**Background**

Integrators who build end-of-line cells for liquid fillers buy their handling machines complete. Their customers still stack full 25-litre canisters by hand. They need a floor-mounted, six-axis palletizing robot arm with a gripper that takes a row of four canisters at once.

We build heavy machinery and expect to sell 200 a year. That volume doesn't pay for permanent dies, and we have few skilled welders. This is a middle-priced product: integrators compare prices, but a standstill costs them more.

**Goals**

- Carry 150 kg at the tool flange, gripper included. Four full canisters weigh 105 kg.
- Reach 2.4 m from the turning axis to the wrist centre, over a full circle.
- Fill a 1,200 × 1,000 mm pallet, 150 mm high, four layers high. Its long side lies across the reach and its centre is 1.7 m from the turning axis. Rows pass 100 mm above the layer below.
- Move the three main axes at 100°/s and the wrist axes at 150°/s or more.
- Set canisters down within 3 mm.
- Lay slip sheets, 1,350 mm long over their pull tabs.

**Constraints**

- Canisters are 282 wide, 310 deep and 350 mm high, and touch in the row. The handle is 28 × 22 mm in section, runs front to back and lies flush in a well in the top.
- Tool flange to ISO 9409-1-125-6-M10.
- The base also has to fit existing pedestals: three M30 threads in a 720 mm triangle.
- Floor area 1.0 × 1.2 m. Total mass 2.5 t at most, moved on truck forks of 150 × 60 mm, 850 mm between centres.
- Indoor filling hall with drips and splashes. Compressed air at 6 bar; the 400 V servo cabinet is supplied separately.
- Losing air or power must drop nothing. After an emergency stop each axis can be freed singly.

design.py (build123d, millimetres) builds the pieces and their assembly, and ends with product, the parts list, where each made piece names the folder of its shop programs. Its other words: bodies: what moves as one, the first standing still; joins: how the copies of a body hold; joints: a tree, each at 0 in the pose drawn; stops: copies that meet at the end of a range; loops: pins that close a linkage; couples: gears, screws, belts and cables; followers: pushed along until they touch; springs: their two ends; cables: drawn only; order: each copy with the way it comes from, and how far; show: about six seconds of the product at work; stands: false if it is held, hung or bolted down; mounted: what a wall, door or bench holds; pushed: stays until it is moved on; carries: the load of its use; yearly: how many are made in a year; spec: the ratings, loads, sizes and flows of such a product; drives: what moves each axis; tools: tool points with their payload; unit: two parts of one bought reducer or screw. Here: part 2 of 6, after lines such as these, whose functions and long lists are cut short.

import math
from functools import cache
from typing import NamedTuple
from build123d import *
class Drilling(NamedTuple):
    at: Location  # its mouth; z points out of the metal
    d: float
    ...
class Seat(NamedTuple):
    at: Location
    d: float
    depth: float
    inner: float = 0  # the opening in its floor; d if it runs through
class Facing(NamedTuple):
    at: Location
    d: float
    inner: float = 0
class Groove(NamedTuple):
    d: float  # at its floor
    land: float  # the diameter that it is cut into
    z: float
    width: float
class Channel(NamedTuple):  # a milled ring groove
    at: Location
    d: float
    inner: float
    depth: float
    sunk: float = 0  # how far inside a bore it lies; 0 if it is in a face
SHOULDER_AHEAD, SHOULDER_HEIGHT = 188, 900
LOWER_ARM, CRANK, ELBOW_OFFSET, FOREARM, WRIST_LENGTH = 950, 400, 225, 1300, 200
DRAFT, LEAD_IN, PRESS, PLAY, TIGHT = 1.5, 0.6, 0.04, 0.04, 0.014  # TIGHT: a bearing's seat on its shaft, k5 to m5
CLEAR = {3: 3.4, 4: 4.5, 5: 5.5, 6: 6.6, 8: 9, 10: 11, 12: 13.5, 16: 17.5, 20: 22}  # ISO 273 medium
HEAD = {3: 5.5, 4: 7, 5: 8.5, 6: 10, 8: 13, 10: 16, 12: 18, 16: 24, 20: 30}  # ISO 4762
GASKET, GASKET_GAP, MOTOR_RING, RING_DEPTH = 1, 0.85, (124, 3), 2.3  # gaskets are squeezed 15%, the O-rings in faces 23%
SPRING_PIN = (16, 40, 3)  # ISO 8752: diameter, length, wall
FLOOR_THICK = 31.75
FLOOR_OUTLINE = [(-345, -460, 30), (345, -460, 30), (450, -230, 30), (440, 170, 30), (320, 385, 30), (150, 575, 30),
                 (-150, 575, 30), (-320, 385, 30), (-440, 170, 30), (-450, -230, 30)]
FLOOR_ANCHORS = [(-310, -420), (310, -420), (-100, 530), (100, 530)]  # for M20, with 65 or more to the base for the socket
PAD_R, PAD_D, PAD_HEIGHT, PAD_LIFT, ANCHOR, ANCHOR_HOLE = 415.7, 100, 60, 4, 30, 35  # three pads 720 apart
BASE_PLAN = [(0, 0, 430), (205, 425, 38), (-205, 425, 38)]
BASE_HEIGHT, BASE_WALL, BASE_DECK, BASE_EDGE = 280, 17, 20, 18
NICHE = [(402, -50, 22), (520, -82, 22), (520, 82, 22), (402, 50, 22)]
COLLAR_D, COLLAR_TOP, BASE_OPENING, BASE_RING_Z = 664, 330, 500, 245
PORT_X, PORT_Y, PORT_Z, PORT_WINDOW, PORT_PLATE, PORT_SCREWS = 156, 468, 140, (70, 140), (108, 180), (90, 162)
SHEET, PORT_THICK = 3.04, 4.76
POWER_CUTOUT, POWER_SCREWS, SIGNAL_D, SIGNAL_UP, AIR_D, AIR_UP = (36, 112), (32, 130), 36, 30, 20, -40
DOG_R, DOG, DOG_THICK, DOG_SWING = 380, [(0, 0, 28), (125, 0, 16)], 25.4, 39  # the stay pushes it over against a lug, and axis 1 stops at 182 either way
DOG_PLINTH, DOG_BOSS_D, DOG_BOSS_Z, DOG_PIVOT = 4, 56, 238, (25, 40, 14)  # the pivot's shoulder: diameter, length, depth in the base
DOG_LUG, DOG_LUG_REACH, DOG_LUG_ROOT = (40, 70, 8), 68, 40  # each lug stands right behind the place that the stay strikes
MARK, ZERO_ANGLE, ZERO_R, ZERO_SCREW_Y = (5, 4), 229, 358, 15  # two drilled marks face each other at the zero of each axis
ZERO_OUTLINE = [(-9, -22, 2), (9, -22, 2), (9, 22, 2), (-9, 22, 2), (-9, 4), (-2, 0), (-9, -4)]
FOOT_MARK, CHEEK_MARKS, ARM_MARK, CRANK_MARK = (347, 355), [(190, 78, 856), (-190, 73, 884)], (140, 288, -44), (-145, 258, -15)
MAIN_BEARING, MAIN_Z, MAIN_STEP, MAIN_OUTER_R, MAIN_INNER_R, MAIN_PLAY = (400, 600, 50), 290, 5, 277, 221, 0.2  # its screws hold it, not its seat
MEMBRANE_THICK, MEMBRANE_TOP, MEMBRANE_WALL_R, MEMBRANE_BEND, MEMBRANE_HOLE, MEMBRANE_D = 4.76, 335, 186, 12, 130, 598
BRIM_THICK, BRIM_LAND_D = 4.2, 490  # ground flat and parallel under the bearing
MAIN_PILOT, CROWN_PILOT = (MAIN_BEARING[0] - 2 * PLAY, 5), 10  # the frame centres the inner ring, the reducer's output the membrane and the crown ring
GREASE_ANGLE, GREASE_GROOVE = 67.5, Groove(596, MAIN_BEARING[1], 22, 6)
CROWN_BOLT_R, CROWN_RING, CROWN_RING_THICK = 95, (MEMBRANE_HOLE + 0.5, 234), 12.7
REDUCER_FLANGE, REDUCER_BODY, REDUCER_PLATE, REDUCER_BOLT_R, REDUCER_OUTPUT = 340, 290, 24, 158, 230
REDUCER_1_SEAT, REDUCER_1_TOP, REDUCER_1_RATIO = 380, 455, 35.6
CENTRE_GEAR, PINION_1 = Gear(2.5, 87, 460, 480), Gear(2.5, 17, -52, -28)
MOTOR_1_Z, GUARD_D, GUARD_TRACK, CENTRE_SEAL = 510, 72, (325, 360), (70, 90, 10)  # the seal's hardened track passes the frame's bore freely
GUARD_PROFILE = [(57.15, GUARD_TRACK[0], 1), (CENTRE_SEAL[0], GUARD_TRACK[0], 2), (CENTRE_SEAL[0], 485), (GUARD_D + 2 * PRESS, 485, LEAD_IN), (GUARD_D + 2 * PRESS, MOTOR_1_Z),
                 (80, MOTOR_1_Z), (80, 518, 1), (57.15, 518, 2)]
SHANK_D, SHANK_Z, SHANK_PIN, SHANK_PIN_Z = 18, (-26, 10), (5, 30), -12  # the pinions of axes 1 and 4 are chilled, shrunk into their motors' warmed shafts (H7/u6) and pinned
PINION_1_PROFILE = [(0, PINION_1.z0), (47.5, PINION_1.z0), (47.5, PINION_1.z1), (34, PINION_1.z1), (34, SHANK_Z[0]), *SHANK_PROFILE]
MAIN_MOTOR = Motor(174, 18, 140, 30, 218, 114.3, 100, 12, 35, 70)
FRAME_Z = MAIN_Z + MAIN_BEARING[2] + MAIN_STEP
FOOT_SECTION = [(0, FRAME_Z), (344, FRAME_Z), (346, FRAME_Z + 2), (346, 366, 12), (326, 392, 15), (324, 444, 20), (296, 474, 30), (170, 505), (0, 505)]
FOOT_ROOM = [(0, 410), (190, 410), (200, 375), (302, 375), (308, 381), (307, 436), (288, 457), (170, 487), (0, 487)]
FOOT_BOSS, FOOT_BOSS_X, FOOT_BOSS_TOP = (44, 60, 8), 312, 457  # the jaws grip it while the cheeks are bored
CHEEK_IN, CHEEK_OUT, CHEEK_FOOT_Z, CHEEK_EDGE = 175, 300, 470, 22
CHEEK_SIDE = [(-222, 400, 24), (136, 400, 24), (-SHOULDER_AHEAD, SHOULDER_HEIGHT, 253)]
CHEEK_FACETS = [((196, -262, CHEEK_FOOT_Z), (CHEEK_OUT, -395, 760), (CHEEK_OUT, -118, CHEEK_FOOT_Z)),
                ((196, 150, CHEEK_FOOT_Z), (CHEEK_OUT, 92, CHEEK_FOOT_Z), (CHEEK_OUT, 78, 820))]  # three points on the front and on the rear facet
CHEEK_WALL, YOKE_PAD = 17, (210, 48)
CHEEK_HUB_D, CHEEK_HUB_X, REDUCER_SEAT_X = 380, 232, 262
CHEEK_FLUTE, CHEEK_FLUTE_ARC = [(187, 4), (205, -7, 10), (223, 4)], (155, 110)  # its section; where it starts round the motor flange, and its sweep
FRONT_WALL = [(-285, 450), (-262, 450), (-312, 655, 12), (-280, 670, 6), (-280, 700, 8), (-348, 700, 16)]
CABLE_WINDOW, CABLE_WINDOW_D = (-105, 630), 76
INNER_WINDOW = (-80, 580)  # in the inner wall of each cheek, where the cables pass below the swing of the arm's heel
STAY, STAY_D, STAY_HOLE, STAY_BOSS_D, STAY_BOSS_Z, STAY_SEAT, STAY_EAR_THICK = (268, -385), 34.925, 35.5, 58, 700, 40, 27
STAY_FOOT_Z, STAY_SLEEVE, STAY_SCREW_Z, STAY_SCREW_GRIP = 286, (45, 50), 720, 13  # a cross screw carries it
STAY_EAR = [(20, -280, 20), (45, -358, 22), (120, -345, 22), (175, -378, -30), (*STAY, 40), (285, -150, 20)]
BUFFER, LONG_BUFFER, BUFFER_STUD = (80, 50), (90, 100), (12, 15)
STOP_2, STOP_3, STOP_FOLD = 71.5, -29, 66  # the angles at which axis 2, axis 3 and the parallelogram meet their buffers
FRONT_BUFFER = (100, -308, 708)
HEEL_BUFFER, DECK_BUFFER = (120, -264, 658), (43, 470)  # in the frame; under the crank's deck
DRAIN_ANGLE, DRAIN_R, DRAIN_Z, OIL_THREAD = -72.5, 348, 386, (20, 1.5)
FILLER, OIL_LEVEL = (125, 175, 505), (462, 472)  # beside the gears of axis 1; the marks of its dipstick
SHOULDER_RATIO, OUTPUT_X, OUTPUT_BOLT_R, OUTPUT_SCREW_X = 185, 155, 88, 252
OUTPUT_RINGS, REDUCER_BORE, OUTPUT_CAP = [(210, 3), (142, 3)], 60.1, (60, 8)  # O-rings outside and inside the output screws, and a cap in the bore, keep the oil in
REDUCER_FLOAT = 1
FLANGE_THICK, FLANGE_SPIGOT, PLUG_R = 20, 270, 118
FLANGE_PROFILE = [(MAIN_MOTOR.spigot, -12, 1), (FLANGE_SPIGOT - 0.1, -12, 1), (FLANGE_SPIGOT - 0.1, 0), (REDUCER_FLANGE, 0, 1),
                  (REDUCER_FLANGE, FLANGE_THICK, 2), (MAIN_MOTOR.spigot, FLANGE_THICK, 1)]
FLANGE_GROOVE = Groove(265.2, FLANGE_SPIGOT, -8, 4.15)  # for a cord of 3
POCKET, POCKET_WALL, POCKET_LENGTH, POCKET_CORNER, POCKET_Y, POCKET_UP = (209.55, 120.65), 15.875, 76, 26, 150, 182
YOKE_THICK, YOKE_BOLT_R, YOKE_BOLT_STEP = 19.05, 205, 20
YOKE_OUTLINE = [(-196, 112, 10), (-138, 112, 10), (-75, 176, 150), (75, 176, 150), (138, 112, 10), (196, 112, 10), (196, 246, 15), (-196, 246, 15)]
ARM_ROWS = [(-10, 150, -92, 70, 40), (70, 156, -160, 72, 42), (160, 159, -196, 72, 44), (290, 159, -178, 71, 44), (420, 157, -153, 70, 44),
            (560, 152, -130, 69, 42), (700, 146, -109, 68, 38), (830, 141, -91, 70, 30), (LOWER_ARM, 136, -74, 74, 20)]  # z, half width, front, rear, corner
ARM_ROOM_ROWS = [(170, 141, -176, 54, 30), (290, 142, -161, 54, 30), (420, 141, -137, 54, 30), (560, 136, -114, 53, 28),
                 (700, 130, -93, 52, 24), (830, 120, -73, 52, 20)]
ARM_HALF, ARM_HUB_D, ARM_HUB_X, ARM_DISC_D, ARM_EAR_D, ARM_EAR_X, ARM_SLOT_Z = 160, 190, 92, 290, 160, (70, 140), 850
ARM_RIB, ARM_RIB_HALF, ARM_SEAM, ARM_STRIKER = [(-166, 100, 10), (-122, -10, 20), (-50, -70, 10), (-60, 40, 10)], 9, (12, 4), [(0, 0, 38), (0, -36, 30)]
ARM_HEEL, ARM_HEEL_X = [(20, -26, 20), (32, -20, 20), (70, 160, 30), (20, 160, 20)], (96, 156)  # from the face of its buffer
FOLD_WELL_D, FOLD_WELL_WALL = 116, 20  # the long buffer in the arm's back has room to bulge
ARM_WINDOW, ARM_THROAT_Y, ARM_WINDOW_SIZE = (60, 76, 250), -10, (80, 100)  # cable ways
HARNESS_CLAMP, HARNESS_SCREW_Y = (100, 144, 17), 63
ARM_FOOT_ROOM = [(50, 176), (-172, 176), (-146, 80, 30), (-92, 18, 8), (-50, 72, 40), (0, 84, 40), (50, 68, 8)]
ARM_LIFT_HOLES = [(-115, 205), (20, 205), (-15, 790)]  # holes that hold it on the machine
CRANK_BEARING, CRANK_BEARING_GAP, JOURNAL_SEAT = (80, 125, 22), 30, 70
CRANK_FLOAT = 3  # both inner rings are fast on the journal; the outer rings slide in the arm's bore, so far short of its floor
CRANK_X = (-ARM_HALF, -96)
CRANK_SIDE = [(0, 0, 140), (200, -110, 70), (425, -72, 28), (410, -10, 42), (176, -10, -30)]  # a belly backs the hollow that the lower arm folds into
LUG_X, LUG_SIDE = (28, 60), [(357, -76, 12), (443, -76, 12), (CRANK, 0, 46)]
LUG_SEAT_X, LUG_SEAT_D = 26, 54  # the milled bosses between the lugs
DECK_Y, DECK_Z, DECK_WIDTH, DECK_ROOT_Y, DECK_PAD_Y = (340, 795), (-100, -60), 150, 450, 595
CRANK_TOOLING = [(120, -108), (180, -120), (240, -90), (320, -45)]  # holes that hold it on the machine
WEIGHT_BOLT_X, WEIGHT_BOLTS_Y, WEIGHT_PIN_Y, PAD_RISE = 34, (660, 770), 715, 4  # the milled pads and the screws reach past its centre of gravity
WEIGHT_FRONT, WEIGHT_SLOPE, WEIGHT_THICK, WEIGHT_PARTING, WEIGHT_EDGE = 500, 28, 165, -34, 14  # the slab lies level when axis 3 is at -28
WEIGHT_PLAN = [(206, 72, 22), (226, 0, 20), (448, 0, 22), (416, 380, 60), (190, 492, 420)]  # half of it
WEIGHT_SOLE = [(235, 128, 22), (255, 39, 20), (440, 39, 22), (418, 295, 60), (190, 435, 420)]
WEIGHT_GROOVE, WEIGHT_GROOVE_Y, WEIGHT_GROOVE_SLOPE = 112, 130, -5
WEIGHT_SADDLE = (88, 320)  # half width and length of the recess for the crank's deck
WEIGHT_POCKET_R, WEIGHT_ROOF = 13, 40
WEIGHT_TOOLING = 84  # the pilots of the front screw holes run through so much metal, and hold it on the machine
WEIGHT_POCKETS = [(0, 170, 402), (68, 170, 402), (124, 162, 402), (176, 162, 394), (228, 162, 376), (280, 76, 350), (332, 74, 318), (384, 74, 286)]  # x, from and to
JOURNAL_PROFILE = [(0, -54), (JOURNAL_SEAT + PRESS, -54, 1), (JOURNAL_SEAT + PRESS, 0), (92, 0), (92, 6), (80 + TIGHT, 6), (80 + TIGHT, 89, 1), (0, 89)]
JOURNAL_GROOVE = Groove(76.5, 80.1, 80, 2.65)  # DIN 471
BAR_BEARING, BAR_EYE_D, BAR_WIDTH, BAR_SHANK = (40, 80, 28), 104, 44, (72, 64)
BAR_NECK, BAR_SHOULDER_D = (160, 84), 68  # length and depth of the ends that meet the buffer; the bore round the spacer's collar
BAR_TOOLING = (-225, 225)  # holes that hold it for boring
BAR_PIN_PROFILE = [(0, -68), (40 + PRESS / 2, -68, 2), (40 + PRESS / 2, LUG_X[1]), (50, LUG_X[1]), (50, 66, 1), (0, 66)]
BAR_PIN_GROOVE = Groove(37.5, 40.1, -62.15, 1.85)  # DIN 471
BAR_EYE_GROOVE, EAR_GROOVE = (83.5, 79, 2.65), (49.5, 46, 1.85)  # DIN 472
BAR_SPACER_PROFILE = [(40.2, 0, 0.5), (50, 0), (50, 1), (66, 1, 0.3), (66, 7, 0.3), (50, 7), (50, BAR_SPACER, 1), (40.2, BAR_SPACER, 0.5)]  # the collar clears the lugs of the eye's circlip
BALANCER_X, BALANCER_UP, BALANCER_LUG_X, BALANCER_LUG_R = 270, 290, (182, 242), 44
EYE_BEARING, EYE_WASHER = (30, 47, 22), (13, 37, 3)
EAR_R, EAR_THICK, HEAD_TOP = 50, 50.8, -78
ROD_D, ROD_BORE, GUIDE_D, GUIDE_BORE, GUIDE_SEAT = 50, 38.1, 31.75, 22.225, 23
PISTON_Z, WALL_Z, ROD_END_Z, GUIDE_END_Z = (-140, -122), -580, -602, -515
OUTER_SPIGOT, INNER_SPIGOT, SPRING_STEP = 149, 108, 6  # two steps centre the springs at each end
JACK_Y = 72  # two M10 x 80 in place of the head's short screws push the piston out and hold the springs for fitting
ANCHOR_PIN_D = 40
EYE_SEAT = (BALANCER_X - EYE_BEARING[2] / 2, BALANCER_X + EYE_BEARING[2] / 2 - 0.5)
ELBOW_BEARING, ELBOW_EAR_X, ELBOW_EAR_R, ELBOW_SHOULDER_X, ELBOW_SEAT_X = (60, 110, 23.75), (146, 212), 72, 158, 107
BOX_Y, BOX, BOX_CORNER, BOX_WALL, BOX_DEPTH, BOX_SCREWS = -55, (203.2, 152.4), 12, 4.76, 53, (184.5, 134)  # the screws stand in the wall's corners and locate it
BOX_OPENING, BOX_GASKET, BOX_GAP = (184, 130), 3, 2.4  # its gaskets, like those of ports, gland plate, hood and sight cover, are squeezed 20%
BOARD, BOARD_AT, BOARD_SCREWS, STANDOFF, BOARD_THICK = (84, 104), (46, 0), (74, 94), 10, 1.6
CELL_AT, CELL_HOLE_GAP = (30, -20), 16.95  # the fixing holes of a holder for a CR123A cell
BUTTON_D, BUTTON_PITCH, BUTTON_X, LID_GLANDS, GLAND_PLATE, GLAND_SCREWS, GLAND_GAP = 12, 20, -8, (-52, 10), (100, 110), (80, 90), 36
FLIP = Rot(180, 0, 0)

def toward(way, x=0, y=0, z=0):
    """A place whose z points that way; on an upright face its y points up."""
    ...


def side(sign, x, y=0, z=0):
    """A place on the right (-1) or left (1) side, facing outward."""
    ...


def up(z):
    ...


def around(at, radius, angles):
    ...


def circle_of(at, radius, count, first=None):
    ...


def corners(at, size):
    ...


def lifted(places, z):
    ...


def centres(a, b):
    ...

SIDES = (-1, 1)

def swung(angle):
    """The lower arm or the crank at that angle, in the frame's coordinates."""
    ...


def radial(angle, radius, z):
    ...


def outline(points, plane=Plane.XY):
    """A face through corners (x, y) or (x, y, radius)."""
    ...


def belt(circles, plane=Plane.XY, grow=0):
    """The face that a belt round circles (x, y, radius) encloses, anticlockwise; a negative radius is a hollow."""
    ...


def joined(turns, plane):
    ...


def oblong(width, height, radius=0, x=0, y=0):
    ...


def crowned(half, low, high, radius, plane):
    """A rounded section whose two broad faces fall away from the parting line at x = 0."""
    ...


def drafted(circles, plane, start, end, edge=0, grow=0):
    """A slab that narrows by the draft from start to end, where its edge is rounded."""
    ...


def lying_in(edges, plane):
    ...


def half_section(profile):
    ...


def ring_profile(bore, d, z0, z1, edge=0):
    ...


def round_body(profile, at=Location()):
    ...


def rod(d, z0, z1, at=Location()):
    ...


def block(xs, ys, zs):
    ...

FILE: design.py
def prism(points, z0, z1, at=Location()):
    return at * Solid.extrude(outline(points, Plane.XY.offset(z0)), (0, 0, z1 - z0))


def hexagon(flats):
    return [(flats / math.sqrt(3) * math.cos(k * math.pi / 3), flats / math.sqrt(3) * math.sin(k * math.pi / 3)) for k in range(6)]


def cut(*tools):
    add(list(tools), mode=Mode.SUBTRACT)


def blend(part, body, radius, mode=Mode.ADD):
    """Joins a body to a casting, or takes it away, and rounds the seam."""
    add(body, mode=mode)
    fillet(part.edges(Select.NEW), radius)


def drilled(places, d, depth, kind="drill", through=True):
    return [Drilling(at, d, depth, kind, through) for at in places]


def tapped(places, d, depth, through=False, pitch=0):
    return [Drilling(at, d, depth, "tap", through, pitch) for at in places]


def relieved(places):
    """Short counterbores, in which the screws that hold a casting for machining lie below the cutter."""
    return drilled(places, 18, 5, "relief", False)


def marked(*places):
    """Zero marks."""
    return drilled(places, *MARK, through=False)


def bolted(places, d, grip, sink=0):
    """Clearance holes under the screw heads at these places; sink: how deep a head lies in its counterbore."""
    return drilled(lifted(places, sink), HEAD[d] + (1 if d < 10 else 2), sink, "sink", False) * bool(sink) + drilled(places, CLEAR[d], grip)


def pinned(places, depth=0):
    """Holes for spring pins: through so much metal, or blind."""
    return drilled(places, SPRING_PIN[0], depth or SPRING_PIN[1] / 2 + 1, through=bool(depth))


def ring_groove(at, ring):
    """The groove in a face for an O-ring (bore, cord)."""
    bore, cord = ring
    return Channel(at, bore + 2 * cord + 1, bore - 1, RING_DEPTH)


def machine(features):
    """Cuts seats, grooves and holes into the piece in hand."""
    for f in features:
        if isinstance(f, Seat):
            cut(round_body([(0, -f.depth), (f.d, -f.depth), (f.d, -LEAD_IN), (f.d + 2 * LEAD_IN, 0), (0, 0)], f.at))
        elif isinstance(f, Drilling) and f.kind == "relief":
            cut(round_body([(0, -f.depth - 0.3 * f.d), (f.d, -f.depth), (f.d, 0), (0, 0)], f.at))
        elif isinstance(f, Channel):
            cut(round_body(ring_profile(f.inner, f.d, -f.sunk - f.depth, -f.sunk), f.at))
        elif isinstance(f, Groove):
            cut(round_body(ring_profile(*sorted((f.d, f.land)), f.z, f.z + f.width)))
    for kind in ("sink", "drill", "tap", "ream"):
        if holes := [rod(f.d, -f.depth - f.through / 2, 0, f.at) for f in features if isinstance(f, Drilling) and f.kind == kind]:
            cut(*holes)


def toothed(gear):
    """The face of a spur gear, 20 degree involute, with a tooth on +x."""
    pitch_r, angle = gear.module * gear.teeth / 2, math.radians(20)
    base_r, root_r, tip_r = pitch_r * math.cos(angle), pitch_r - 1.25 * gear.module, pitch_r + gear.module
    start = max(base_r, root_r)

    def flank(radius, tooth, sign):
        roll = math.acos(min(base_r / radius, 1))
        half = (math.pi / 2 - gear.play / gear.module) / gear.teeth + math.tan(angle) - angle - math.tan(roll) + roll
        t = math.tau * tooth / gear.teeth + sign * half
        return Vector(radius * math.cos(t), radius * math.sin(t))

    turns = []
    for tooth in range(gear.teeth):
        for sign in (-1, 1):
            curve = [[flank(r, tooth, sign) for r in (start, (start + tip_r) / 2, tip_r)][::-sign]]
            turns += ([[flank(root_r, tooth, sign)]] * (start > root_r) + curve)[::-sign]
    return joined(turns, Plane.XY.offset(gear.z0))


def hob(gear):
    """Cuts the teeth into the blank in hand."""
    rim = rod(gear.module * (gear.teeth + 4), gear.z0, gear.z1)
    cut(rim - Solid.extrude(toothed(gear), (0, 0, gear.z1 - gear.z0)))


def key_place(key):
    """The floor of a key's seat, on the +x side of its shaft."""
    return toward("+X", key.shaft / 2 - key.width / 2, 0, key.z)


def key_body(key, at=Location()):
    return prism(oblong(key.width, key.length, key.width / 2), 0, key.height, at)


def keyway_top(key):
    return key.shaft / 2 - key.width / 2 + key.height + 0.3


def keyway(key, z0, z1):
    return block((0, keyway_top(key)), (-key.width / 2, key.width / 2), (z0, z1))


def turned(profile, features=(), gear=None, key=None):
    with BuildPart() as piece:
        revolve(half_section(profile), Axis.Z)
        machine(features)
        if gear:
            hob(gear)
        if key:
            cut(key_body(key, key_place(key)))
    return piece.part


def plate(points, thick, features=(), windows=()):
    with BuildPart() as piece:
        extrude(outline(points), thick, dir=(0, 0, 1))
        for window in windows:
            extrude(outline(window), thick, dir=(0, 0, 1), mode=Mode.SUBTRACT)
        machine(features)
    return piece.part


# ================================================================ floor plate and base
PADS = circle_of(Location(), PAD_R, 3, 90)
FLOOR_HOLES = drilled([Pos(x, y, FLOOR_THICK) for x, y in FLOOR_ANCHORS], 24, FLOOR_THICK) + tapped(lifted(PADS, FLOOR_THICK), ANCHOR, FLOOR_THICK, True, 3.5)
PORTS = [toward("+Y", s * PORT_X, PORT_Y, PORT_Z) for s in SIDES]
MEMBRANE_SEAT = MAIN_Z - BRIM_THICK
GREASE_NIPPLE = radial(GREASE_ANGLE, COLLAR_D / 2 + 1, MAIN_Z + MAIN_BEARING[2] / 2)
ZERO_PLATE = Rot(0, 0, ZERO_ANGLE) * Pos(ZERO_R, 0, BASE_HEIGHT)
ZERO_SCREWS = [Pos(0, s * ZERO_SCREW_Y) for s in SIDES]
DOG_AT = Rot(0, 0, math.degrees(math.atan2(-STAY[1], -STAY[0]))) * Pos(DOG_R, 0, BASE_HEIGHT + DOG_PLINTH)
DOG_THREAD = BASE_HEIGHT + DOG_PLINTH - DOG_PIVOT[2] - DOG_BOSS_Z
DOG_FLANK = DOG_SWING - math.degrees(math.asin((DOG[0][2] - DOG[1][2]) / DOG[1][0]))
DOG_LUGS = [DOG_AT * Rot(0, 0, s * DOG_FLANK) * Pos(DOG_LUG_REACH, s * (DOG[0][2] + DOG_LUG[1] / 2)) for s in SIDES]
OUTER_RING_SCREWS = circle_of(toward("-Z", z=BASE_RING_Z + 1), MAIN_OUTER_R, 16)
EARTH, EARTH_WASHER = toward("-Z", 0, MAIN_OUTER_R, BASE_RING_Z + 1) * Rot(0, 0, 90), (8.4, 14, 0.8)  # on a bare spot face
BASE_SEATS = [*[Facing(pad * FLIP, PAD_D) for pad in PADS], Facing(up(COLLAR_TOP), COLLAR_D - 16, MAIN_BEARING[1]),
              Seat(up(COLLAR_TOP), MAIN_BEARING[1] + MAIN_PLAY, COLLAR_TOP - MEMBRANE_SEAT, BASE_OPENING), Facing(DOG_AT, DOG_BOSS_D), Seat(DOG_AT, DOG_PIVOT[0], DOG_PIVOT[2])]
BASE_HOLES = [*drilled(lifted(PADS, PAD_HEIGHT), ANCHOR_HOLE, PAD_HEIGHT), *bolted(OUTER_RING_SCREWS, 16, 40, 1), *drilled([EARTH * up(1)], 26, 1, "sink", False), *tapped([EARTH], 8, 15),
              *tapped([at for port in PORTS for at in corners(port, PORT_SCREWS)], 6, 12), *tapped([ZERO_PLATE * at for at in ZERO_SCREWS], 4, 9),
              *drilled([GREASE_NIPPLE], 9, 33), *tapped([GREASE_NIPPLE], 10, 10, pitch=1), *tapped([DOG_AT * up(-DOG_PIVOT[2])], 20, DOG_THREAD, True)]
DOG_HOLES = drilled([up(DOG_THICK)], DOG_PIVOT[0], DOG_THICK, "ream")


def make_floor_plate():
    return plate(FLOOR_OUTLINE, FLOOR_THICK, FLOOR_HOLES)


def dog_lug(at):
    width, length, corner = DOG_LUG
    return drafted(oblong(width - 2 * corner, length - 2 * corner, corner), Plane(at), -DOG_LUG_ROOT, DOG_THICK, 2, DOG_LUG_ROOT * math.tan(math.radians(DRAFT)))


@cache
def base_outside():
    with BuildPart() as base:
        add(drafted(BASE_PLAN, Plane.XY, PAD_LIFT, BASE_HEIGHT, BASE_EDGE))
        for k in range(len(PADS)):
            blend(base, Rot(0, 0, 90 + 120 * k) * drafted(NICHE, Plane.XY, BASE_HEIGHT + 10, PAD_HEIGHT, 6, grow=6), 5, Mode.SUBTRACT)
        add([round_body([(0, 0), (PAD_D, 0), (PAD_D + 1, PAD_LIFT), (PAD_D - 3, PAD_HEIGHT), (0, PAD_HEIGHT)], pad) for pad in PADS])
        blend(base, round_body([(0, BASE_RING_Z), (COLLAR_D + 4, BASE_RING_Z), (COLLAR_D, COLLAR_TOP, 5), (0, COLLAR_TOP)]), 12)
        add([prism(oblong(*PORT_PLATE, 8), -30, 0, port) for port in PORTS])
        add(round_body([(0, -BASE_DECK), (DOG_BOSS_D + 2, -BASE_DECK), (DOG_BOSS_D + 1, 0), (0, 0)], DOG_AT))
        add([dog_lug(at) for at in DOG_LUGS])
    return base.part


@cache
def base_room():
    with BuildPart() as room:
        add(drafted(BASE_PLAN, Plane.XY, -20, BASE_HEIGHT - BASE_DECK, 8, -BASE_WALL))
        cut(*[Rot(0, 0, 90 + 120 * k) * drafted(NICHE, Plane.XY, BASE_HEIGHT, -30, grow=BASE_WALL + 6) for k in range(len(PADS))])
        cut(round_body([(0, BASE_RING_Z), (COLLAR_D - 30, BASE_RING_Z), (COLLAR_D + 40, BASE_HEIGHT), (0, BASE_HEIGHT)]))  # the ring under the bearing
        cut(rod(DOG_BOSS_D + 8, -DOG_PIVOT[2] - DOG_THREAD, 0, DOG_AT))
        add(rod(BASE_OPENING, 0, COLLAR_TOP + 10))
        add([prism(oblong(*PORT_WINDOW, 12), -90, 10, port) for port in PORTS])
    return room.part


def make_base():
    with BuildPart() as base:
        add(base_outside())
        cut(base_room())
        machine(BASE_SEATS + BASE_HOLES)
    return base.part


def make_stop_dog():
    with BuildPart() as dog:
        extrude(belt(DOG), DOG_THICK, dir=(0, 0, 1))
        machine(DOG_HOLES)
    return dog.part


def make_zero_plate():
    return plate(ZERO_OUTLINE, SHEET, bolted(lifted(ZERO_SCREWS, SHEET), 4, SHEET))


PORT_HOLES = bolted(corners(up(PORT_THICK), PORT_SCREWS), 6, PORT_THICK)
POWER_PLATE_HOLES = PORT_HOLES + tapped(corners(up(PORT_THICK), POWER_SCREWS), 4, PORT_THICK, True)  # for a size 24B connector housing
SIGNAL_PLATE_HOLES = PORT_HOLES + drilled([Pos(0, SIGNAL_UP, PORT_THICK)], SIGNAL_D + 0.5, PORT_THICK) + drilled([Pos(0, AIR_UP, PORT_THICK)], AIR_D + 0.5, PORT_THICK)


def make_power_plate():
    return plate(oblong(*PORT_PLATE, 8), PORT_THICK, POWER_PLATE_HOLES, [oblong(*POWER_CUTOUT, 3)])


def make_signal_plate():
    return plate(oblong(*PORT_PLATE, 8), PORT_THICK, SIGNAL_PLATE_HOLES)


def make_port_gasket():
    return plate(oblong(*PORT_PLATE, 8), BOX_GASKET, bolted(corners(up(BOX_GASKET), PORT_SCREWS), 6, BOX_GASKET), [oblong(*PORT_WINDOW, 12)])


# ================================================================ axis 1
CROWN_Z, BRIM_Z = MEMBRANE_TOP - MEMBRANE_THICK, MAIN_Z - (BRIM_THICK + MEMBRANE_THICK) / 2
CROWN_SCREWS = circle_of(toward("-Z", z=CROWN_Z - CROWN_RING_THICK), CROWN_BOLT_R, 12)
INNER_RING_SCREWS = circle_of(toward("-Z", z=FRAME_Z - 33), MAIN_INNER_R, 16)
REDUCER_1_SCREWS = circle_of(toward("-Z", z=REDUCER_1_SEAT - REDUCER_PLATE), REDUCER_BOLT_R, 12)
MOTOR_1_AT = Pos(0, -centres(CENTRE_GEAR, PINION_1), MOTOR_1_Z) * Rot(0, 0, 180)
MEMBRANE_HOLES = bolted(circle_of(up(MAIN_Z), MAIN_OUTER_R, 16) + circle_of(up(MEMBRANE_TOP), CROWN_BOLT_R, 12), 16, MEMBRANE_THICK)
CROWN_RING_HOLES = bolted(circle_of(up(CROWN_RING_THICK), CROWN_BOLT_R, 12), 16, CROWN_RING_THICK)
SHANK_PIN_AT = toward("+X", z=SHANK_PIN_Z)
SHANK_HOLES = drilled([SHANK_PIN_AT * up(SHANK_D / 2 + 0.5)], SHANK_PIN[0], SHANK_D + 1, "ream")


def make_membrane():
    """A steel hat that ties the reducer's output to the base: stiff in torsion, soft in tilt."""
    inside, outside, wide = MEMBRANE_WALL_R, MEMBRANE_WALL_R + MEMBRANE_THICK, MEMBRANE_BEND + MEMBRANE_THICK
    with BuildPart() as hat:
        revolve(outline([(MEMBRANE_HOLE / 2, CROWN_Z), (inside, CROWN_Z, MEMBRANE_BEND), (inside, BRIM_Z, wide), (MEMBRANE_D / 2, BRIM_Z), (MEMBRANE_D / 2, BRIM_Z + MEMBRANE_THICK),
                         (outside, BRIM_Z + MEMBRANE_THICK, MEMBRANE_BEND), (outside, MEMBRANE_TOP, wide), (MEMBRANE_HOLE / 2, MEMBRANE_TOP)], Plane.XZ), Axis.Z)
        cut(rod(MAIN_BEARING[1], BRIM_Z - 1, MEMBRANE_SEAT), round_body(ring_profile(BRIM_LAND_D, MAIN_BEARING[1], MAIN_Z, MAIN_Z + 1)))
        machine(MEMBRANE_HOLES)
    return hat.part


def make_crown_ring():
    return turned(ring_profile(*CROWN_RING, 0, CROWN_RING_THICK), CROWN_RING_HOLES)


def make_centre_tube():
    return turned(GUARD_PROFILE)


def make_waist_pinion():
    return turned(PINION_1_PROFILE, SHANK_HOLES, PINION_1)


# ================================================================ frame
def on_cheek(sign, x, above=0):
    return side(sign, x, -SHOULDER_AHEAD, SHOULDER_HEIGHT + above)


def motor_screws(at, motor):
    return circle_of(at, motor.bolt_r, 4)


def yoke_screws(at):
    return around(at, YOKE_BOLT_R, (90 - YOKE_BOLT_STEP, 90, 90 + YOKE_BOLT_STEP))


BOX_AT = side(1, CHEEK_OUT, BOX_Y, CABLE_WINDOW[1])
GLAND_PLATE_AT = side(-1, CHEEK_OUT, *CABLE_WINDOW)
STANDOFFS = corners(BOX_AT * Pos(*BOARD_AT), BOARD_SCREWS)
FRONT_BUFFERS, REAR_BUFFER = [Pos(s * FRONT_BUFFER[0], *FRONT_BUFFER[1:]) for s in SIDES], toward("+Y", *HEEL_BUFFER)
BUFFERS = [*FRONT_BUFFERS, *[swung(STOP_3) * Pos(s * DECK_BUFFER[0], DECK_BUFFER[1], DECK_Z[0] - BUFFER[1]) for s in SIDES]]
DRAIN = radial(DRAIN_ANGLE, DRAIN_R, DRAIN_Z)
STAY_SCREW = toward("-Y", STAY[0], STAY[1] - STAY_D / 2 - STAY_SCREW_GRIP, STAY_SCREW_Z)
UNDER_FRAME = toward("-Z", z=FRAME_Z)
PILOT_END = UNDER_FRAME * up(MAIN_PILOT[1])
FRAME_SEATS = [Facing(PILOT_END, MAIN_BEARING[0] + 6, REDUCER_FLANGE + 6), Seat(PILOT_END, REDUCER_FLANGE + 6, REDUCER_1_SEAT - FRAME_Z + MAIN_PILOT[1], REDUCER_BODY),
               Seat(toward("-Z", z=REDUCER_1_SEAT), REDUCER_BODY, 31, REDUCER_BODY),
               Facing(MOTOR_1_AT, 236, MAIN_MOTOR.spigot), Facing(up(MOTOR_1_Z), 96, GUARD_D),
               Seat(MOTOR_1_AT, MAIN_MOTOR.spigot, 30, MAIN_MOTOR.spigot), Seat(up(MOTOR_1_Z), GUARD_D, 24, GUARD_D), ring_groove(MOTOR_1_AT, MOTOR_RING)]
FRAME_HELD = motor_screws(MOTOR_1_AT, MAIN_MOTOR)[2:]
FRAME_HOLES = [*relieved(FRAME_HELD), *tapped(circle_of(UNDER_FRAME, MAIN_INNER_R, 16), 16, 30, True), *tapped(lifted(REDUCER_1_SCREWS, -REDUCER_PLATE), 12, 30, True),
               *tapped(motor_screws(MOTOR_1_AT, MAIN_MOTOR), 12, 36, True), *tapped([*BUFFERS, REAR_BUFFER], BUFFER_STUD[0], BUFFER_STUD[1] + 3),
               *drilled([Pos(*FILLER), DRAIN], 18.5, 45), *tapped([Pos(*FILLER), DRAIN], OIL_THREAD[0], 17, pitch=OIL_THREAD[1]),
               *marked(radial(ZERO_ANGLE, *FOOT_MARK), *[toward("+Y", *at) for at in CHEEK_MARKS]),
               *drilled([toward("-Z", *STAY, FRAME_Z)], STAY_HOLE, STAY_EAR_THICK), *drilled([toward("-Z", *STAY, STAY_BOSS_Z - 25)], STAY_HOLE, STAY_SEAT + 25, "relief", False),
               *bolted([STAY_SCREW], 8, STAY_SCREW_GRIP + 1), *tapped(corners(BOX_AT, BOX_SCREWS) + corners(GLAND_PLATE_AT, GLAND_SCREWS), 6, 13), *tapped(STANDOFFS, 3, 8)]
for s, cheek_bore in zip(SIDES, (REDUCER_BODY + REDUCER_FLOAT, REDUCER_BODY)):
    FRAME_SEATS += [Facing(on_cheek(s, CHEEK_OUT), 450, REDUCER_FLANGE + 4), Seat(on_cheek(s, CHEEK_OUT), REDUCER_FLANGE + 4, CHEEK_OUT - REDUCER_SEAT_X, REDUCER_BODY),
                    Seat(on_cheek(s, REDUCER_SEAT_X), cheek_bore, 31, cheek_bore), Facing(on_cheek(s, BALANCER_LUG_X[1], BALANCER_UP), 56, ANCHOR_PIN_D),
                    Seat(on_cheek(s, BALANCER_LUG_X[1], BALANCER_UP), ANCHOR_PIN_D, 61, ANCHOR_PIN_D)]
    FRAME_HOLES += tapped(circle_of(on_cheek(s, REDUCER_SEAT_X), REDUCER_BOLT_R, 12), 12, 30, True) + tapped(yoke_screws(on_cheek(s, CHEEK_OUT)), 16, 30)


def cheek_block(inset, foot_z):
    with BuildPart() as body:
        add(drafted(CHEEK_SIDE, Plane.YZ, CHEEK_IN + inset, CHEEK_OUT - inset, grow=-inset))
        for a, b, c in CHEEK_FACETS:
            split(bisect_by=Plane(a, z_dir=(Vector(c) - a).cross(Vector(b) - a)).offset(-inset), keep=Keep.BOTTOM)
        split(bisect_by=Plane.XY.offset(foot_z))
    return body.part


def cheek_flute():
    start, sweep = CHEEK_FLUTE_ARC
    return on_cheek(1, CHEEK_OUT) * Rot(0, 0, start) * Solid.revolve(outline(CHEEK_FLUTE, Plane.XZ), sweep, Axis.Z)


@cache
def cheek():
    top = SHOULDER_HEIGHT + BALANCER_UP
    with BuildPart() as body:
        add(cheek_block(0, CHEEK_FOOT_Z - 40))
        for radius, sign in ((CHEEK_EDGE, 1), (6, -1)):
            faces = body.faces().filter_by(GeomType.PLANE).filter_by(lambda face: sign * face.normal_at().X > 0.3)
            fillet([edge for edge in faces.edges() if edge.center().Z > CHEEK_FOOT_Z - 39], radius)
        lug = [(-SHOULDER_AHEAD - 95, top - 105, 20), (-SHOULDER_AHEAD + 95, top - 105, 20), (-SHOULDER_AHEAD, top, BALANCER_LUG_R)]
        add(drafted(lug, Plane.YZ, *BALANCER_LUG_X, 8))
        cut(cheek_flute())
    return body.part


@cache
def frame_outside():
    with BuildPart() as frame:
        revolve(outline(FOOT_SECTION, Plane.YZ), Axis.Z)
        blend(frame, [cheek(), cheek().mirror(Plane.YZ)], 12)
        extrude(outline(FRONT_WALL, Plane.YZ), CHEEK_IN + 8, both=True)
        add([rod(240, CHEEK_FOOT_Z, MOTOR_1_Z, MOTOR_1_AT * up(-MOTOR_1_Z)), rod(100, CHEEK_FOOT_Z, MOTOR_1_Z)])
        add(drafted(STAY_EAR, Plane.XY, FRAME_Z, FRAME_Z + STAY_EAR_THICK, 5))
        add([stay_boss(), rod(HEAD[8] + 5, -STAY_SCREW_GRIP, 0, STAY_SCREW)])
        add([buffer_pad(at, BUFFER[0], *size) for at, size in zip(BUFFERS, [(14, 30)] * 2 + [(62, 10)] * 2)] + [buffer_pad(REAR_BUFFER, LONG_BUFFER[0], 50, 8)])
        add([rod(40, -30, 0, Pos(*FILLER)), rod(32, -36, 0, DRAIN), round_body([(0, 0), (MAIN_PILOT[0], 0), (*MAIN_PILOT, LEAD_IN), (0, MAIN_PILOT[1])], UNDER_FRAME)])
        add([prism(oblong(*FOOT_BOSS, s * FOOT_BOSS_X), FRAME_Z + 10, FOOT_BOSS_TOP) for s in SIDES])
    return frame.part


def buffer_pad(at, d, depth, taper):
    return round_body([(0, -depth - taper), (d / 2, -depth - taper), (d + 4, -depth), (d + 2, 0), (0, 0)], at)


def stay_boss():
    return round_body([(0, 0), (STAY_BOSS_D, 0, 3), (STAY_BOSS_D, 115), (20, 155), (0, 155)], Pos(*STAY, STAY_BOSS_Z))

@cache
def frame_room():
    with BuildPart() as pocket:
        add(cheek_block(CHEEK_WALL, CHEEK_FOOT_Z))
        revolve(outline(FOOT_SECTION, Plane.YZ), Axis.Z, mode=Mode.SUBTRACT)  # the roof of the foot is its floor
        cut(prism(oblong(YOKE_PAD[0], 140, 0, 0, YOKE_BOLT_R), -YOKE_PAD[1], 0, on_cheek(1, CHEEK_OUT)))
        cut(rod(CHEEK_HUB_D, CHEEK_HUB_X, CHEEK_OUT, on_cheek(1, 0)))
        add(rod(REDUCER_BODY + 10, CHEEK_IN - 5, CHEEK_HUB_X, on_cheek(1, 0)))
        add([rod(CABLE_WINDOW_D, CHEEK_IN - 5, CHEEK_HUB_X, side(1, 0, *INNER_WINDOW)), rod(CABLE_WINDOW_D, CHEEK_HUB_X, CHEEK_OUT + 10, side(1, 0, *CABLE_WINDOW))])
    with BuildPart() as room:
        revolve(outline(FOOT_ROOM, Plane.YZ), Axis.Z)
        add([pocket.part, pocket.part.mirror(Plane.YZ)])
        cut(rod(STAY_BOSS_D + 4, -10, 125, Pos(*STAY, STAY_BOSS_Z)))  # only the left cheek carries a stay
    return room.part


def make_frame():
    with BuildPart() as frame:
        add(frame_outside())
        cut(frame_room())
        machine(FRAME_SEATS + FRAME_HOLES)
    return frame.part


FLANGE_PLUGS = around(up(FLANGE_THICK), PLUG_R, (0, 270))  # level and drain
FLANGE_CHANNEL = ring_groove(up(FLANGE_THICK), MOTOR_RING)
FLANGE_HOLES = bolted(circle_of(up(FLANGE_THICK), REDUCER_BOLT_R, 12), 12, FLANGE_THICK)
FLANGE_THREADS = tapped(motor_screws(up(FLANGE_THICK), MAIN_MOTOR), 12, 20) + tapped(FLANGE_PLUGS, 12, 32, True, 1.5)
YOKE_HOLES = bolted(yoke_screws(up(YOKE_THICK)), 16, YOKE_THICK)
STAY_LENGTH = STAY_BOSS_Z + STAY_SEAT - STAY_FOOT_Z
STAY_HOLES = tapped([toward("-Y", 0, -STAY_D / 2, STAY_SCREW_Z - STAY_FOOT_Z)], 8, 20)


def make_motor_flange():
    return turned(FLANGE_PROFILE, [FLANGE_GROOVE, FLANGE_CHANNEL, *FLANGE_HOLES, *FLANGE_THREADS])


def make_pocket_yoke():
    return plate(YOKE_OUTLINE, YOKE_THICK, YOKE_HOLES)


def make_fork_pocket():
    return plate(oblong(*POCKET, POCKET_CORNER), POCKET_LENGTH, windows=[oblong(POCKET[0] - 2 * POCKET_WALL, POCKET[1] - 2 * POCKET_WALL, POCKET_CORNER - POCKET_WALL)])


def make_stay():
    return turned(ring_profile(0, STAY_D, 0, STAY_LENGTH), STAY_HOLES)


# ================================================================ board box
BUTTONS = [Pos(BUTTON_X, (k - 2.5) * BUTTON_PITCH, SHEET) for k in range(6)]
GLANDS = {20: Pos(0, GLAND_GAP / 2, SHEET), 16: Pos(0, -GLAND_GAP / 2, SHEET)}
GLAND_PLATE_HOLES = bolted(corners(up(SHEET), GLAND_SCREWS), 6, SHEET) + [Drilling(at, d + 0.5, SHEET, through=True) for d, at in GLANDS.items()]
LID_HOLES = [*bolted(corners(up(SHEET), BOX_SCREWS), 6, SHEET), *drilled(BUTTONS, BUTTON_D + 0.3, SHEET),
             *[Drilling(Pos(*LID_GLANDS) * at, d + 0.5, SHEET, through=True) for d, at in GLANDS.items()]]


def make_box_wall():
    return plate(oblong(*BOX, BOX_CORNER), BOX_DEPTH, windows=[oblong(BOX[0] - 2 * BOX_WALL, BOX[1] - 2 * BOX_WALL, BOX_CORNER - BOX_WALL)])


def make_box_gasket():
    return plate(oblong(*BOX, BOX_CORNER), BOX_GASKET, bolted(corners(up(BOX_GASKET), BOX_SCREWS), 6, BOX_GASKET), [oblong(*BOX_OPENING, 20)])


def make_box_lid():
    return plate(oblong(*BOX, BOX_CORNER), SHEET, LID_HOLES)


def make_gland_plate():
    return plate(oblong(*GLAND_PLATE, 8), SHEET, GLAND_PLATE_HOLES)


def make_gland_gasket():
    return plate(oblong(*GLAND_PLATE, 8), BOX_GASKET,
                 bolted(corners(up(BOX_GASKET), GLAND_SCREWS), 6, BOX_GASKET) + drilled([up(BOX_GASKET)], CABLE_WINDOW_D, BOX_GASKET))


def make_measuring_board():
    holes = corners(Location(), BOARD_SCREWS) + [Pos(*CELL_AT) * Pos(0, s * CELL_HOLE_GAP / 2) for s in SIDES]
    return plate(oblong(*BOARD), BOARD_THICK, drilled(lifted(holes, BOARD_THICK), 3.2, BOARD_THICK))


# ================================================================ lower arm
CRANK_BORE_DEPTH = 2 + 2 * CRANK_BEARING[2] + CRANK_BEARING_GAP + CRANK_FLOAT


def output_seat(sign, inner=0):
    """The face, recess and O-ring grooves that take a shoulder reducer's output."""
    return [Facing(side(sign, ARM_HALF), 268, REDUCER_OUTPUT), Seat(side(sign, ARM_HALF), REDUCER_OUTPUT, ARM_HALF - OUTPUT_X, inner),
            *[ring_groove(side(sign, OUTPUT_X), ring) for ring in OUTPUT_RINGS]]


def output_holes(sign):
    return tapped(circle_of(side(sign, OUTPUT_X), OUTPUT_BOLT_R, 12), 16, 28)


FOLD_BUFFER = toward("+Y", 0, CRANK * math.cos(math.radians(STOP_FOLD)) - BAR_NECK[1] / 2 - LONG_BUFFER[1], LOWER_ARM / 2)  # the parallel bar meets it, folded either way
ARM_WAYS = [toward("+Y", *ARM_WINDOW), Pos(0, ARM_THROAT_Y, ARM_SLOT_Z)]
HARNESS_SCREWS = [at * Pos(0, s * HARNESS_SCREW_Y) for at in ARM_WAYS for s in SIDES]
LOWER_ARM_SEATS = [*output_seat(1, 130), Facing(side(-1, ARM_HUB_X), 180, CRANK_BEARING[1]), Seat(side(-1, ARM_HUB_X), CRANK_BEARING[1] + PLAY / 2, CRANK_BORE_DEPTH, 108)]
LOWER_ARM_HOLES = [*output_holes(1), *drilled([side(s, ARM_HALF + 2, y, z) for s in SIDES for y, z in ARM_LIFT_HOLES], 9, 45), *tapped(HARNESS_SCREWS, 6, 10),
                   *tapped([FOLD_BUFFER], BUFFER_STUD[0], FOLD_WELL_WALL, True), *marked(toward("+Y", *ARM_MARK))]
for s in SIDES:
    LOWER_ARM_SEATS += [Facing(side(s, ARM_EAR_X[1], 0, LOWER_ARM), 130), Seat(side(s, ARM_EAR_X[1], 0, LOWER_ARM), 60, ARM_EAR_X[1] - ELBOW_SEAT_X)]
    LOWER_ARM_HOLES += tapped([side(s, ELBOW_SEAT_X, 0, LOWER_ARM)], 30, ELBOW_SEAT_X - ARM_EAR_X[0], True, 2)


def fold_well(wall):
    radius, height = FOLD_WELL_D / 2 + wall, LONG_BUFFER[1]
    return FOLD_BUFFER * Solid.revolve(outline([(0, -wall), (radius, -wall, 8 + wall), (radius + 3, height), (0, height)], Plane.XZ), 360, Axis.Z)


@cache
def lower_arm_outside():
    wide, proud = ARM_SEAM
    with BuildPart() as arm:
        loft([crowned(*row, Plane.XY.offset(z)) for z, *row in ARM_ROWS])
        loft([outline([(-wide, front + proud), (0, front - proud, 6), (wide, front + proud)], Plane.XY.offset(z)) for z, _, front, *_ in ARM_ROWS[4:]])  # the seam up its front
        add(round_body([(0, -ARM_HALF), (ARM_HUB_D, -ARM_HALF), (ARM_HUB_D, ARM_HUB_X, 8), (ARM_DISC_D, ARM_HUB_X, 6), (ARM_DISC_D - 4, ARM_HALF, 3), (0, ARM_HALF)], side(1, 0)))
        add(round_body(ring_profile(0, ARM_EAR_D, -ARM_EAR_X[1], ARM_EAR_X[1], 3), side(1, 0, 0, LOWER_ARM) * Rot(0, 0, -90)))
        add([drafted(ARM_RIB, Plane.YZ, 0, s * ARM_RIB_HALF, 4) for s in SIDES])
        add([swung(STOP_2).inverse() * at * drafted(ARM_STRIKER, Plane.XY, BUFFER[1] + 30, BUFFER[1], 4) for at in FRONT_BUFFERS])
        add(swung(-STOP_2).inverse() * Pos(0, HEEL_BUFFER[1] + LONG_BUFFER[1], HEEL_BUFFER[2]) * drafted(ARM_HEEL, Plane.YZ, *ARM_HEEL_X, 4))
        add(prism(oblong(HARNESS_CLAMP[0] + 4, HARNESS_CLAMP[1] + 4, 10), -14, 0, ARM_WAYS[0]))
        cut(fold_well(0))
        cut(rod(ARM_DISC_D + 10, ARM_HUB_X, ARM_HALF + 10, side(-1, 0)))  # room for the crank
        extrude(outline(oblong(2 * ARM_EAR_X[0], 300, 14, 0, ARM_SLOT_Z + 150), Plane.XZ), 150, both=True, mode=Mode.SUBTRACT)
    return arm.part


@cache
def lower_arm_room():
    with BuildPart() as room:
        loft([crowned(*row, Plane.XY.offset(z)) for z, *row in ARM_ROOM_ROWS])
        cut(fold_well(FOLD_WELL_WALL))
        add([prism(oblong(*ARM_WINDOW_SIZE, 20), -40, 20, at) for at in ARM_WAYS])
        add(prism(ARM_FOOT_ROOM, 20 - ARM_HUB_X, 110, side(1, 0)))
        add(round_body([(0, -ARM_HALF), (108, -ARM_HALF), (108, 5), (130, 20), (130, ARM_HALF + 10), (0, ARM_HALF + 10)], side(1, 0)))
    return room.part


def make_lower_arm():
    with BuildPart() as arm:
        add(lower_arm_outside())
        cut(lower_arm_room())
        machine(LOWER_ARM_SEATS + LOWER_ARM_HOLES)
    return arm.part


# ================================================================ crank, counterweight and parallel bar
def pin_seat(z):
    """The bore through both lugs of a fork, and the face under the pin's head."""
    return [Facing(side(1, LUG_X[1], CRANK, z), 60, BAR_BEARING[0]), Seat(side(1, LUG_X[1], CRANK, z), BAR_BEARING[0], 2 * LUG_X[1] + 4, BAR_BEARING[0])]


def lug_faces(z):
    """The faces between which the parallel bar is held, and the one under the pin's circlip."""
    return [Facing(at, LUG_SEAT_D) for at in (side(1, -LUG_SEAT_X, CRANK, z), side(-1, -LUG_SEAT_X, CRANK, z), side(-1, LUG_X[1], CRANK, z))]


def lug_bosses(z):
    return [rod(face.d, LUG_SEAT_X - LUG_X[0], 0, face.at) for face in lug_faces(z)[:2]]


WEIGHT_SCREWS = [toward("-Z", s * WEIGHT_BOLT_X, y, DECK_Z[0]) for s in SIDES for y in WEIGHT_BOLTS_Y]
WEIGHT_PINS = [Pos(s * WEIGHT_BOLT_X, WEIGHT_PIN_Y, DECK_Z[1]) for s in SIDES]
DECK_PAD_AT, DECK_PAD, DECK_THICK = Pos(0, (DECK_PAD_Y + DECK_Y[1]) / 2, DECK_Z[1]), (DECK_WIDTH - 10, DECK_Y[1] - DECK_PAD_Y - 8), DECK_Z[1] - DECK_Z[0]
CRANK_SEATS = [*output_seat(-1, JOURNAL_SEAT), Facing(side(1, CRANK_X[1]), 110, JOURNAL_SEAT), Seat(side(1, CRANK_X[1]), JOURNAL_SEAT, 60, JOURNAL_SEAT), *pin_seat(0)]
CRANK_HOLES = [*output_holes(-1), *bolted(WEIGHT_SCREWS, 20, DECK_THICK), *drilled([side(-1, ARM_HALF, y, z) for y, z in CRANK_TOOLING], 9, 64),
               *pinned(WEIGHT_PINS, DECK_THICK), *marked(Pos(*CRANK_MARK))]
WEIGHT_AT, WEIGHT_GROOVE_FLOOR = Pos(0, WEIGHT_FRONT, DECK_Z[1]) * Rot(WEIGHT_SLOPE, 0, 0), Pos(0, WEIGHT_GROOVE_Y, 0) * Rot(WEIGHT_GROOVE_SLOPE, 0, 0)
WEIGHT_PAD_AT = WEIGHT_AT.inverse() * DECK_PAD_AT * FLIP
WEIGHT_THREADS = [WEIGHT_AT.inverse() * at for at in lifted(WEIGHT_SCREWS, -DECK_THICK)]
WEIGHT_HELD = WEIGHT_THREADS[::2]
WEIGHT_HOLES = [*relieved(WEIGHT_HELD), *drilled(WEIGHT_HELD, 9, WEIGHT_TOOLING), *tapped(WEIGHT_THREADS, 20, 35), *pinned([WEIGHT_AT.inverse() * at * FLIP for at in WEIGHT_PINS])]
BAR_SEATS = [f for z in (0, LOWER_ARM) for f in (Facing(side(1, BAR_WIDTH / 2, 0, z), BAR_EYE_D - 8, BAR_BEARING[1]),
                                                 Seat(side(1, BAR_WIDTH / 2, 0, z), BAR_BEARING[1], (BAR_WIDTH + BAR_BEARING[2]) / 2, BAR_SHOULDER_D),
                                                 Seat(side(1, -BAR_BEARING[2] / 2, 0, z), BAR_SHOULDER_D, (BAR_WIDTH - BAR_BEARING[2]) / 2 + 1, BAR_SHOULDER_D),
                                                 Channel(side(1, BAR_WIDTH / 2, 0, z), *BAR_EYE_GROOVE, (BAR_WIDTH - BAR_BEARING[2]) / 2 - BAR_EYE_GROOVE[2]))]
BAR_HOLES = drilled([side(1, BAR_SHANK[0] / 2, 0, LOWER_ARM / 2 + z) for z in BAR_TOOLING], 9, BAR_SHANK[0])


@cache
def crank_outside():
    root, half, (front, rear) = 5 - ARM_HALF, DECK_WIDTH / 2, DECK_Y
    with BuildPart() as crank:
        add(drafted(CRANK_SIDE, Plane.YZ, CRANK_X[1], CRANK_X[0], 4))
        add(prism([(root, front, 25), (half, front, 25), (half, rear, 25), (-half, rear, 25), (-half, DECK_ROOT_Y + 90, 60), (root, DECK_ROOT_Y, 25)], DECK_Z[0], DECK_Z[1] - PAD_RISE))
        add(prism(oblong(*DECK_PAD, 20), -DECK_THICK, 0, DECK_PAD_AT))
        add([drafted(LUG_SIDE, Plane.YZ, s * LUG_X[0], s * LUG_X[1], 4) for s in SIDES] + lug_bosses(0))
    return crank.part


def make_crank():
    with BuildPart() as crank:
        add(crank_outside())
        machine(CRANK_SEATS + CRANK_HOLES)
    return crank.part


def make_crank_journal():
    return turned(JOURNAL_PROFILE, [JOURNAL_GROOVE])


CRANK_SPACER_PROFILE = ring_profile(CRANK_BEARING[0] + 0.2, 92, 0, CRANK_BEARING_GAP, 0.5)


def make_crank_spacer():
    return turned(CRANK_SPACER_PROFILE)


def weight_section(half, z):
    return outline(half + [(-x, y, radius) for x, y, radius in half[::-1]], Plane.XY.offset(z))


def weight_pad(stock):
    """It rises from the saddle's roof; its flanks lean enough to leave the mould."""
    with BuildPart() as pad:
        loft([WEIGHT_PAD_AT * up(z) * outline(oblong(*[size - 1.2 * z for size in DECK_PAD], 20 - 0.6 * z)) for z in (-PAD_RISE - 1, stock)], ruled=True)
    return pad.part


@cache
def counterweight_outside():
    groove, (x, y) = [(-WEIGHT_GROOVE / 2, 0, 20), (WEIGHT_GROOVE / 2, 0, 20), (WEIGHT_GROOVE, 160), (-WEIGHT_GROOVE, 160)], WEIGHT_SADDLE
    with BuildPart() as saddle:
        add(drafted(oblong(2 * x - 30, y - 30, 20, 0, y / 2), Plane.XY, -WEIGHT_THICK - 10, 10))
        split(bisect_by=Plane.XY.rotated((-WEIGHT_SLOPE, 0, 0)).offset(PAD_RISE), keep=Keep.BOTTOM)
    with BuildPart() as weight:
        extrude(weight_section(WEIGHT_PLAN, WEIGHT_PARTING), -WEIGHT_PARTING, taper=DRAFT)
        fillet(lying_in(weight.edges(), Plane.XY), WEIGHT_EDGE)
        loft([weight_section(WEIGHT_SOLE, -WEIGHT_THICK), weight_section(WEIGHT_PLAN, WEIGHT_PARTING)], ruled=True)
        cut(saddle.part, prism(groove, -20, 500, WEIGHT_GROOVE_FLOOR * toward("+Y")))  # the parallel bar folds into the groove
        add(weight_pad(0))
    return weight.part


@cache
def counterweight_room():
    pockets = []
    for x, *ends in WEIGHT_POCKETS:
        roof = (Plane(WEIGHT_GROOVE_FLOOR) if x < WEIGHT_GROOVE else Plane.XY).offset(-WEIGHT_ROOF)
        with BuildPart() as pocket:
            add(drafted([(x, y, WEIGHT_POCKET_R) for y in ends], Plane.XY, -WEIGHT_THICK - 30, 0))
            split(bisect_by=roof, keep=Keep.BOTTOM)
            fillet(lying_in(pocket.edges(), roof), 6)
        pockets += [pocket.part, pocket.part.mirror(Plane.YZ)]
    return Part() + pockets


def make_counterweight():
    with BuildPart() as weight:
        add(counterweight_outside())
        cut(counterweight_room())
        machine(WEIGHT_HOLES)
    return weight.part


@cache
def parallel_bar_outside():
    rows = [(25, BAR_WIDTH - 6, BAR_NECK[1]), (BAR_NECK[0], BAR_WIDTH + 4, BAR_NECK[1]), (260, *BAR_SHANK)]
    rows += [(LOWER_ARM - z, wide, depth) for z, wide, depth in rows[::-1]]
    eye = [(0, -BAR_WIDTH / 2), (BAR_EYE_D - 2, -BAR_WIDTH / 2, 2), (BAR_EYE_D, 0), (BAR_EYE_D - 2, BAR_WIDTH / 2, 2), (0, BAR_WIDTH / 2)]
    with BuildPart() as bar:
        loft([crowned(wide / 2, -depth / 2, depth / 2, 14, Plane.XY.offset(z)) for z, wide, depth in rows], ruled=True)
        add([round_body(eye, side(1, 0, 0, z)) for z in (0, LOWER_ARM)])
    return bar.part


def make_parallel_bar():
    with BuildPart() as bar:
        add(parallel_bar_outside())
        machine(BAR_SEATS + BAR_HOLES)
    return bar.part


def make_bar_pin():
    return turned(BAR_PIN_PROFILE, [BAR_PIN_GROOVE])


def make_bar_spacer():
    return turned(BAR_SPACER_PROFILE)


# ================================================================ balancers
EYE_SCREW_HOLE = tapped([up(EYE_SEAT[1])], 12, 24)
EAR_OUTLINE = [(-EAR_R, HEAD_TOP), (EAR_R, HEAD_TOP), (EAR_R, EAR_R, EAR_R), (-EAR_R, EAR_R, EAR_R)]
EAR_SEATS = [Seat(up(EAR_THICK), EYE_BEARING[1], EAR_THICK / 2 + 9, 42), Seat(up(EAR_THICK / 2 - 9), 42, EAR_THICK / 2 - 8.5, 42),
             Channel(up(EAR_THICK), *EAR_GROOVE, EAR_THICK / 2 - 9 - EAR_GROOVE[2])]
END_WALL_VENT = drilled([Pos(42, 0, WALL_Z + 2 * SPRING_STEP)], 5, 26 + 2 * SPRING_STEP)
JACKS = [Pos(0, s * JACK_Y, HEAD_TOP) for s in SIDES]
JACK_HOLES = tapped(JACKS, 10, 22, True)
PULL_ROD_PROFILE = ring_profile(ROD_BORE, ROD_D, ROD_END_Z, PISTON_Z[1] + 6)
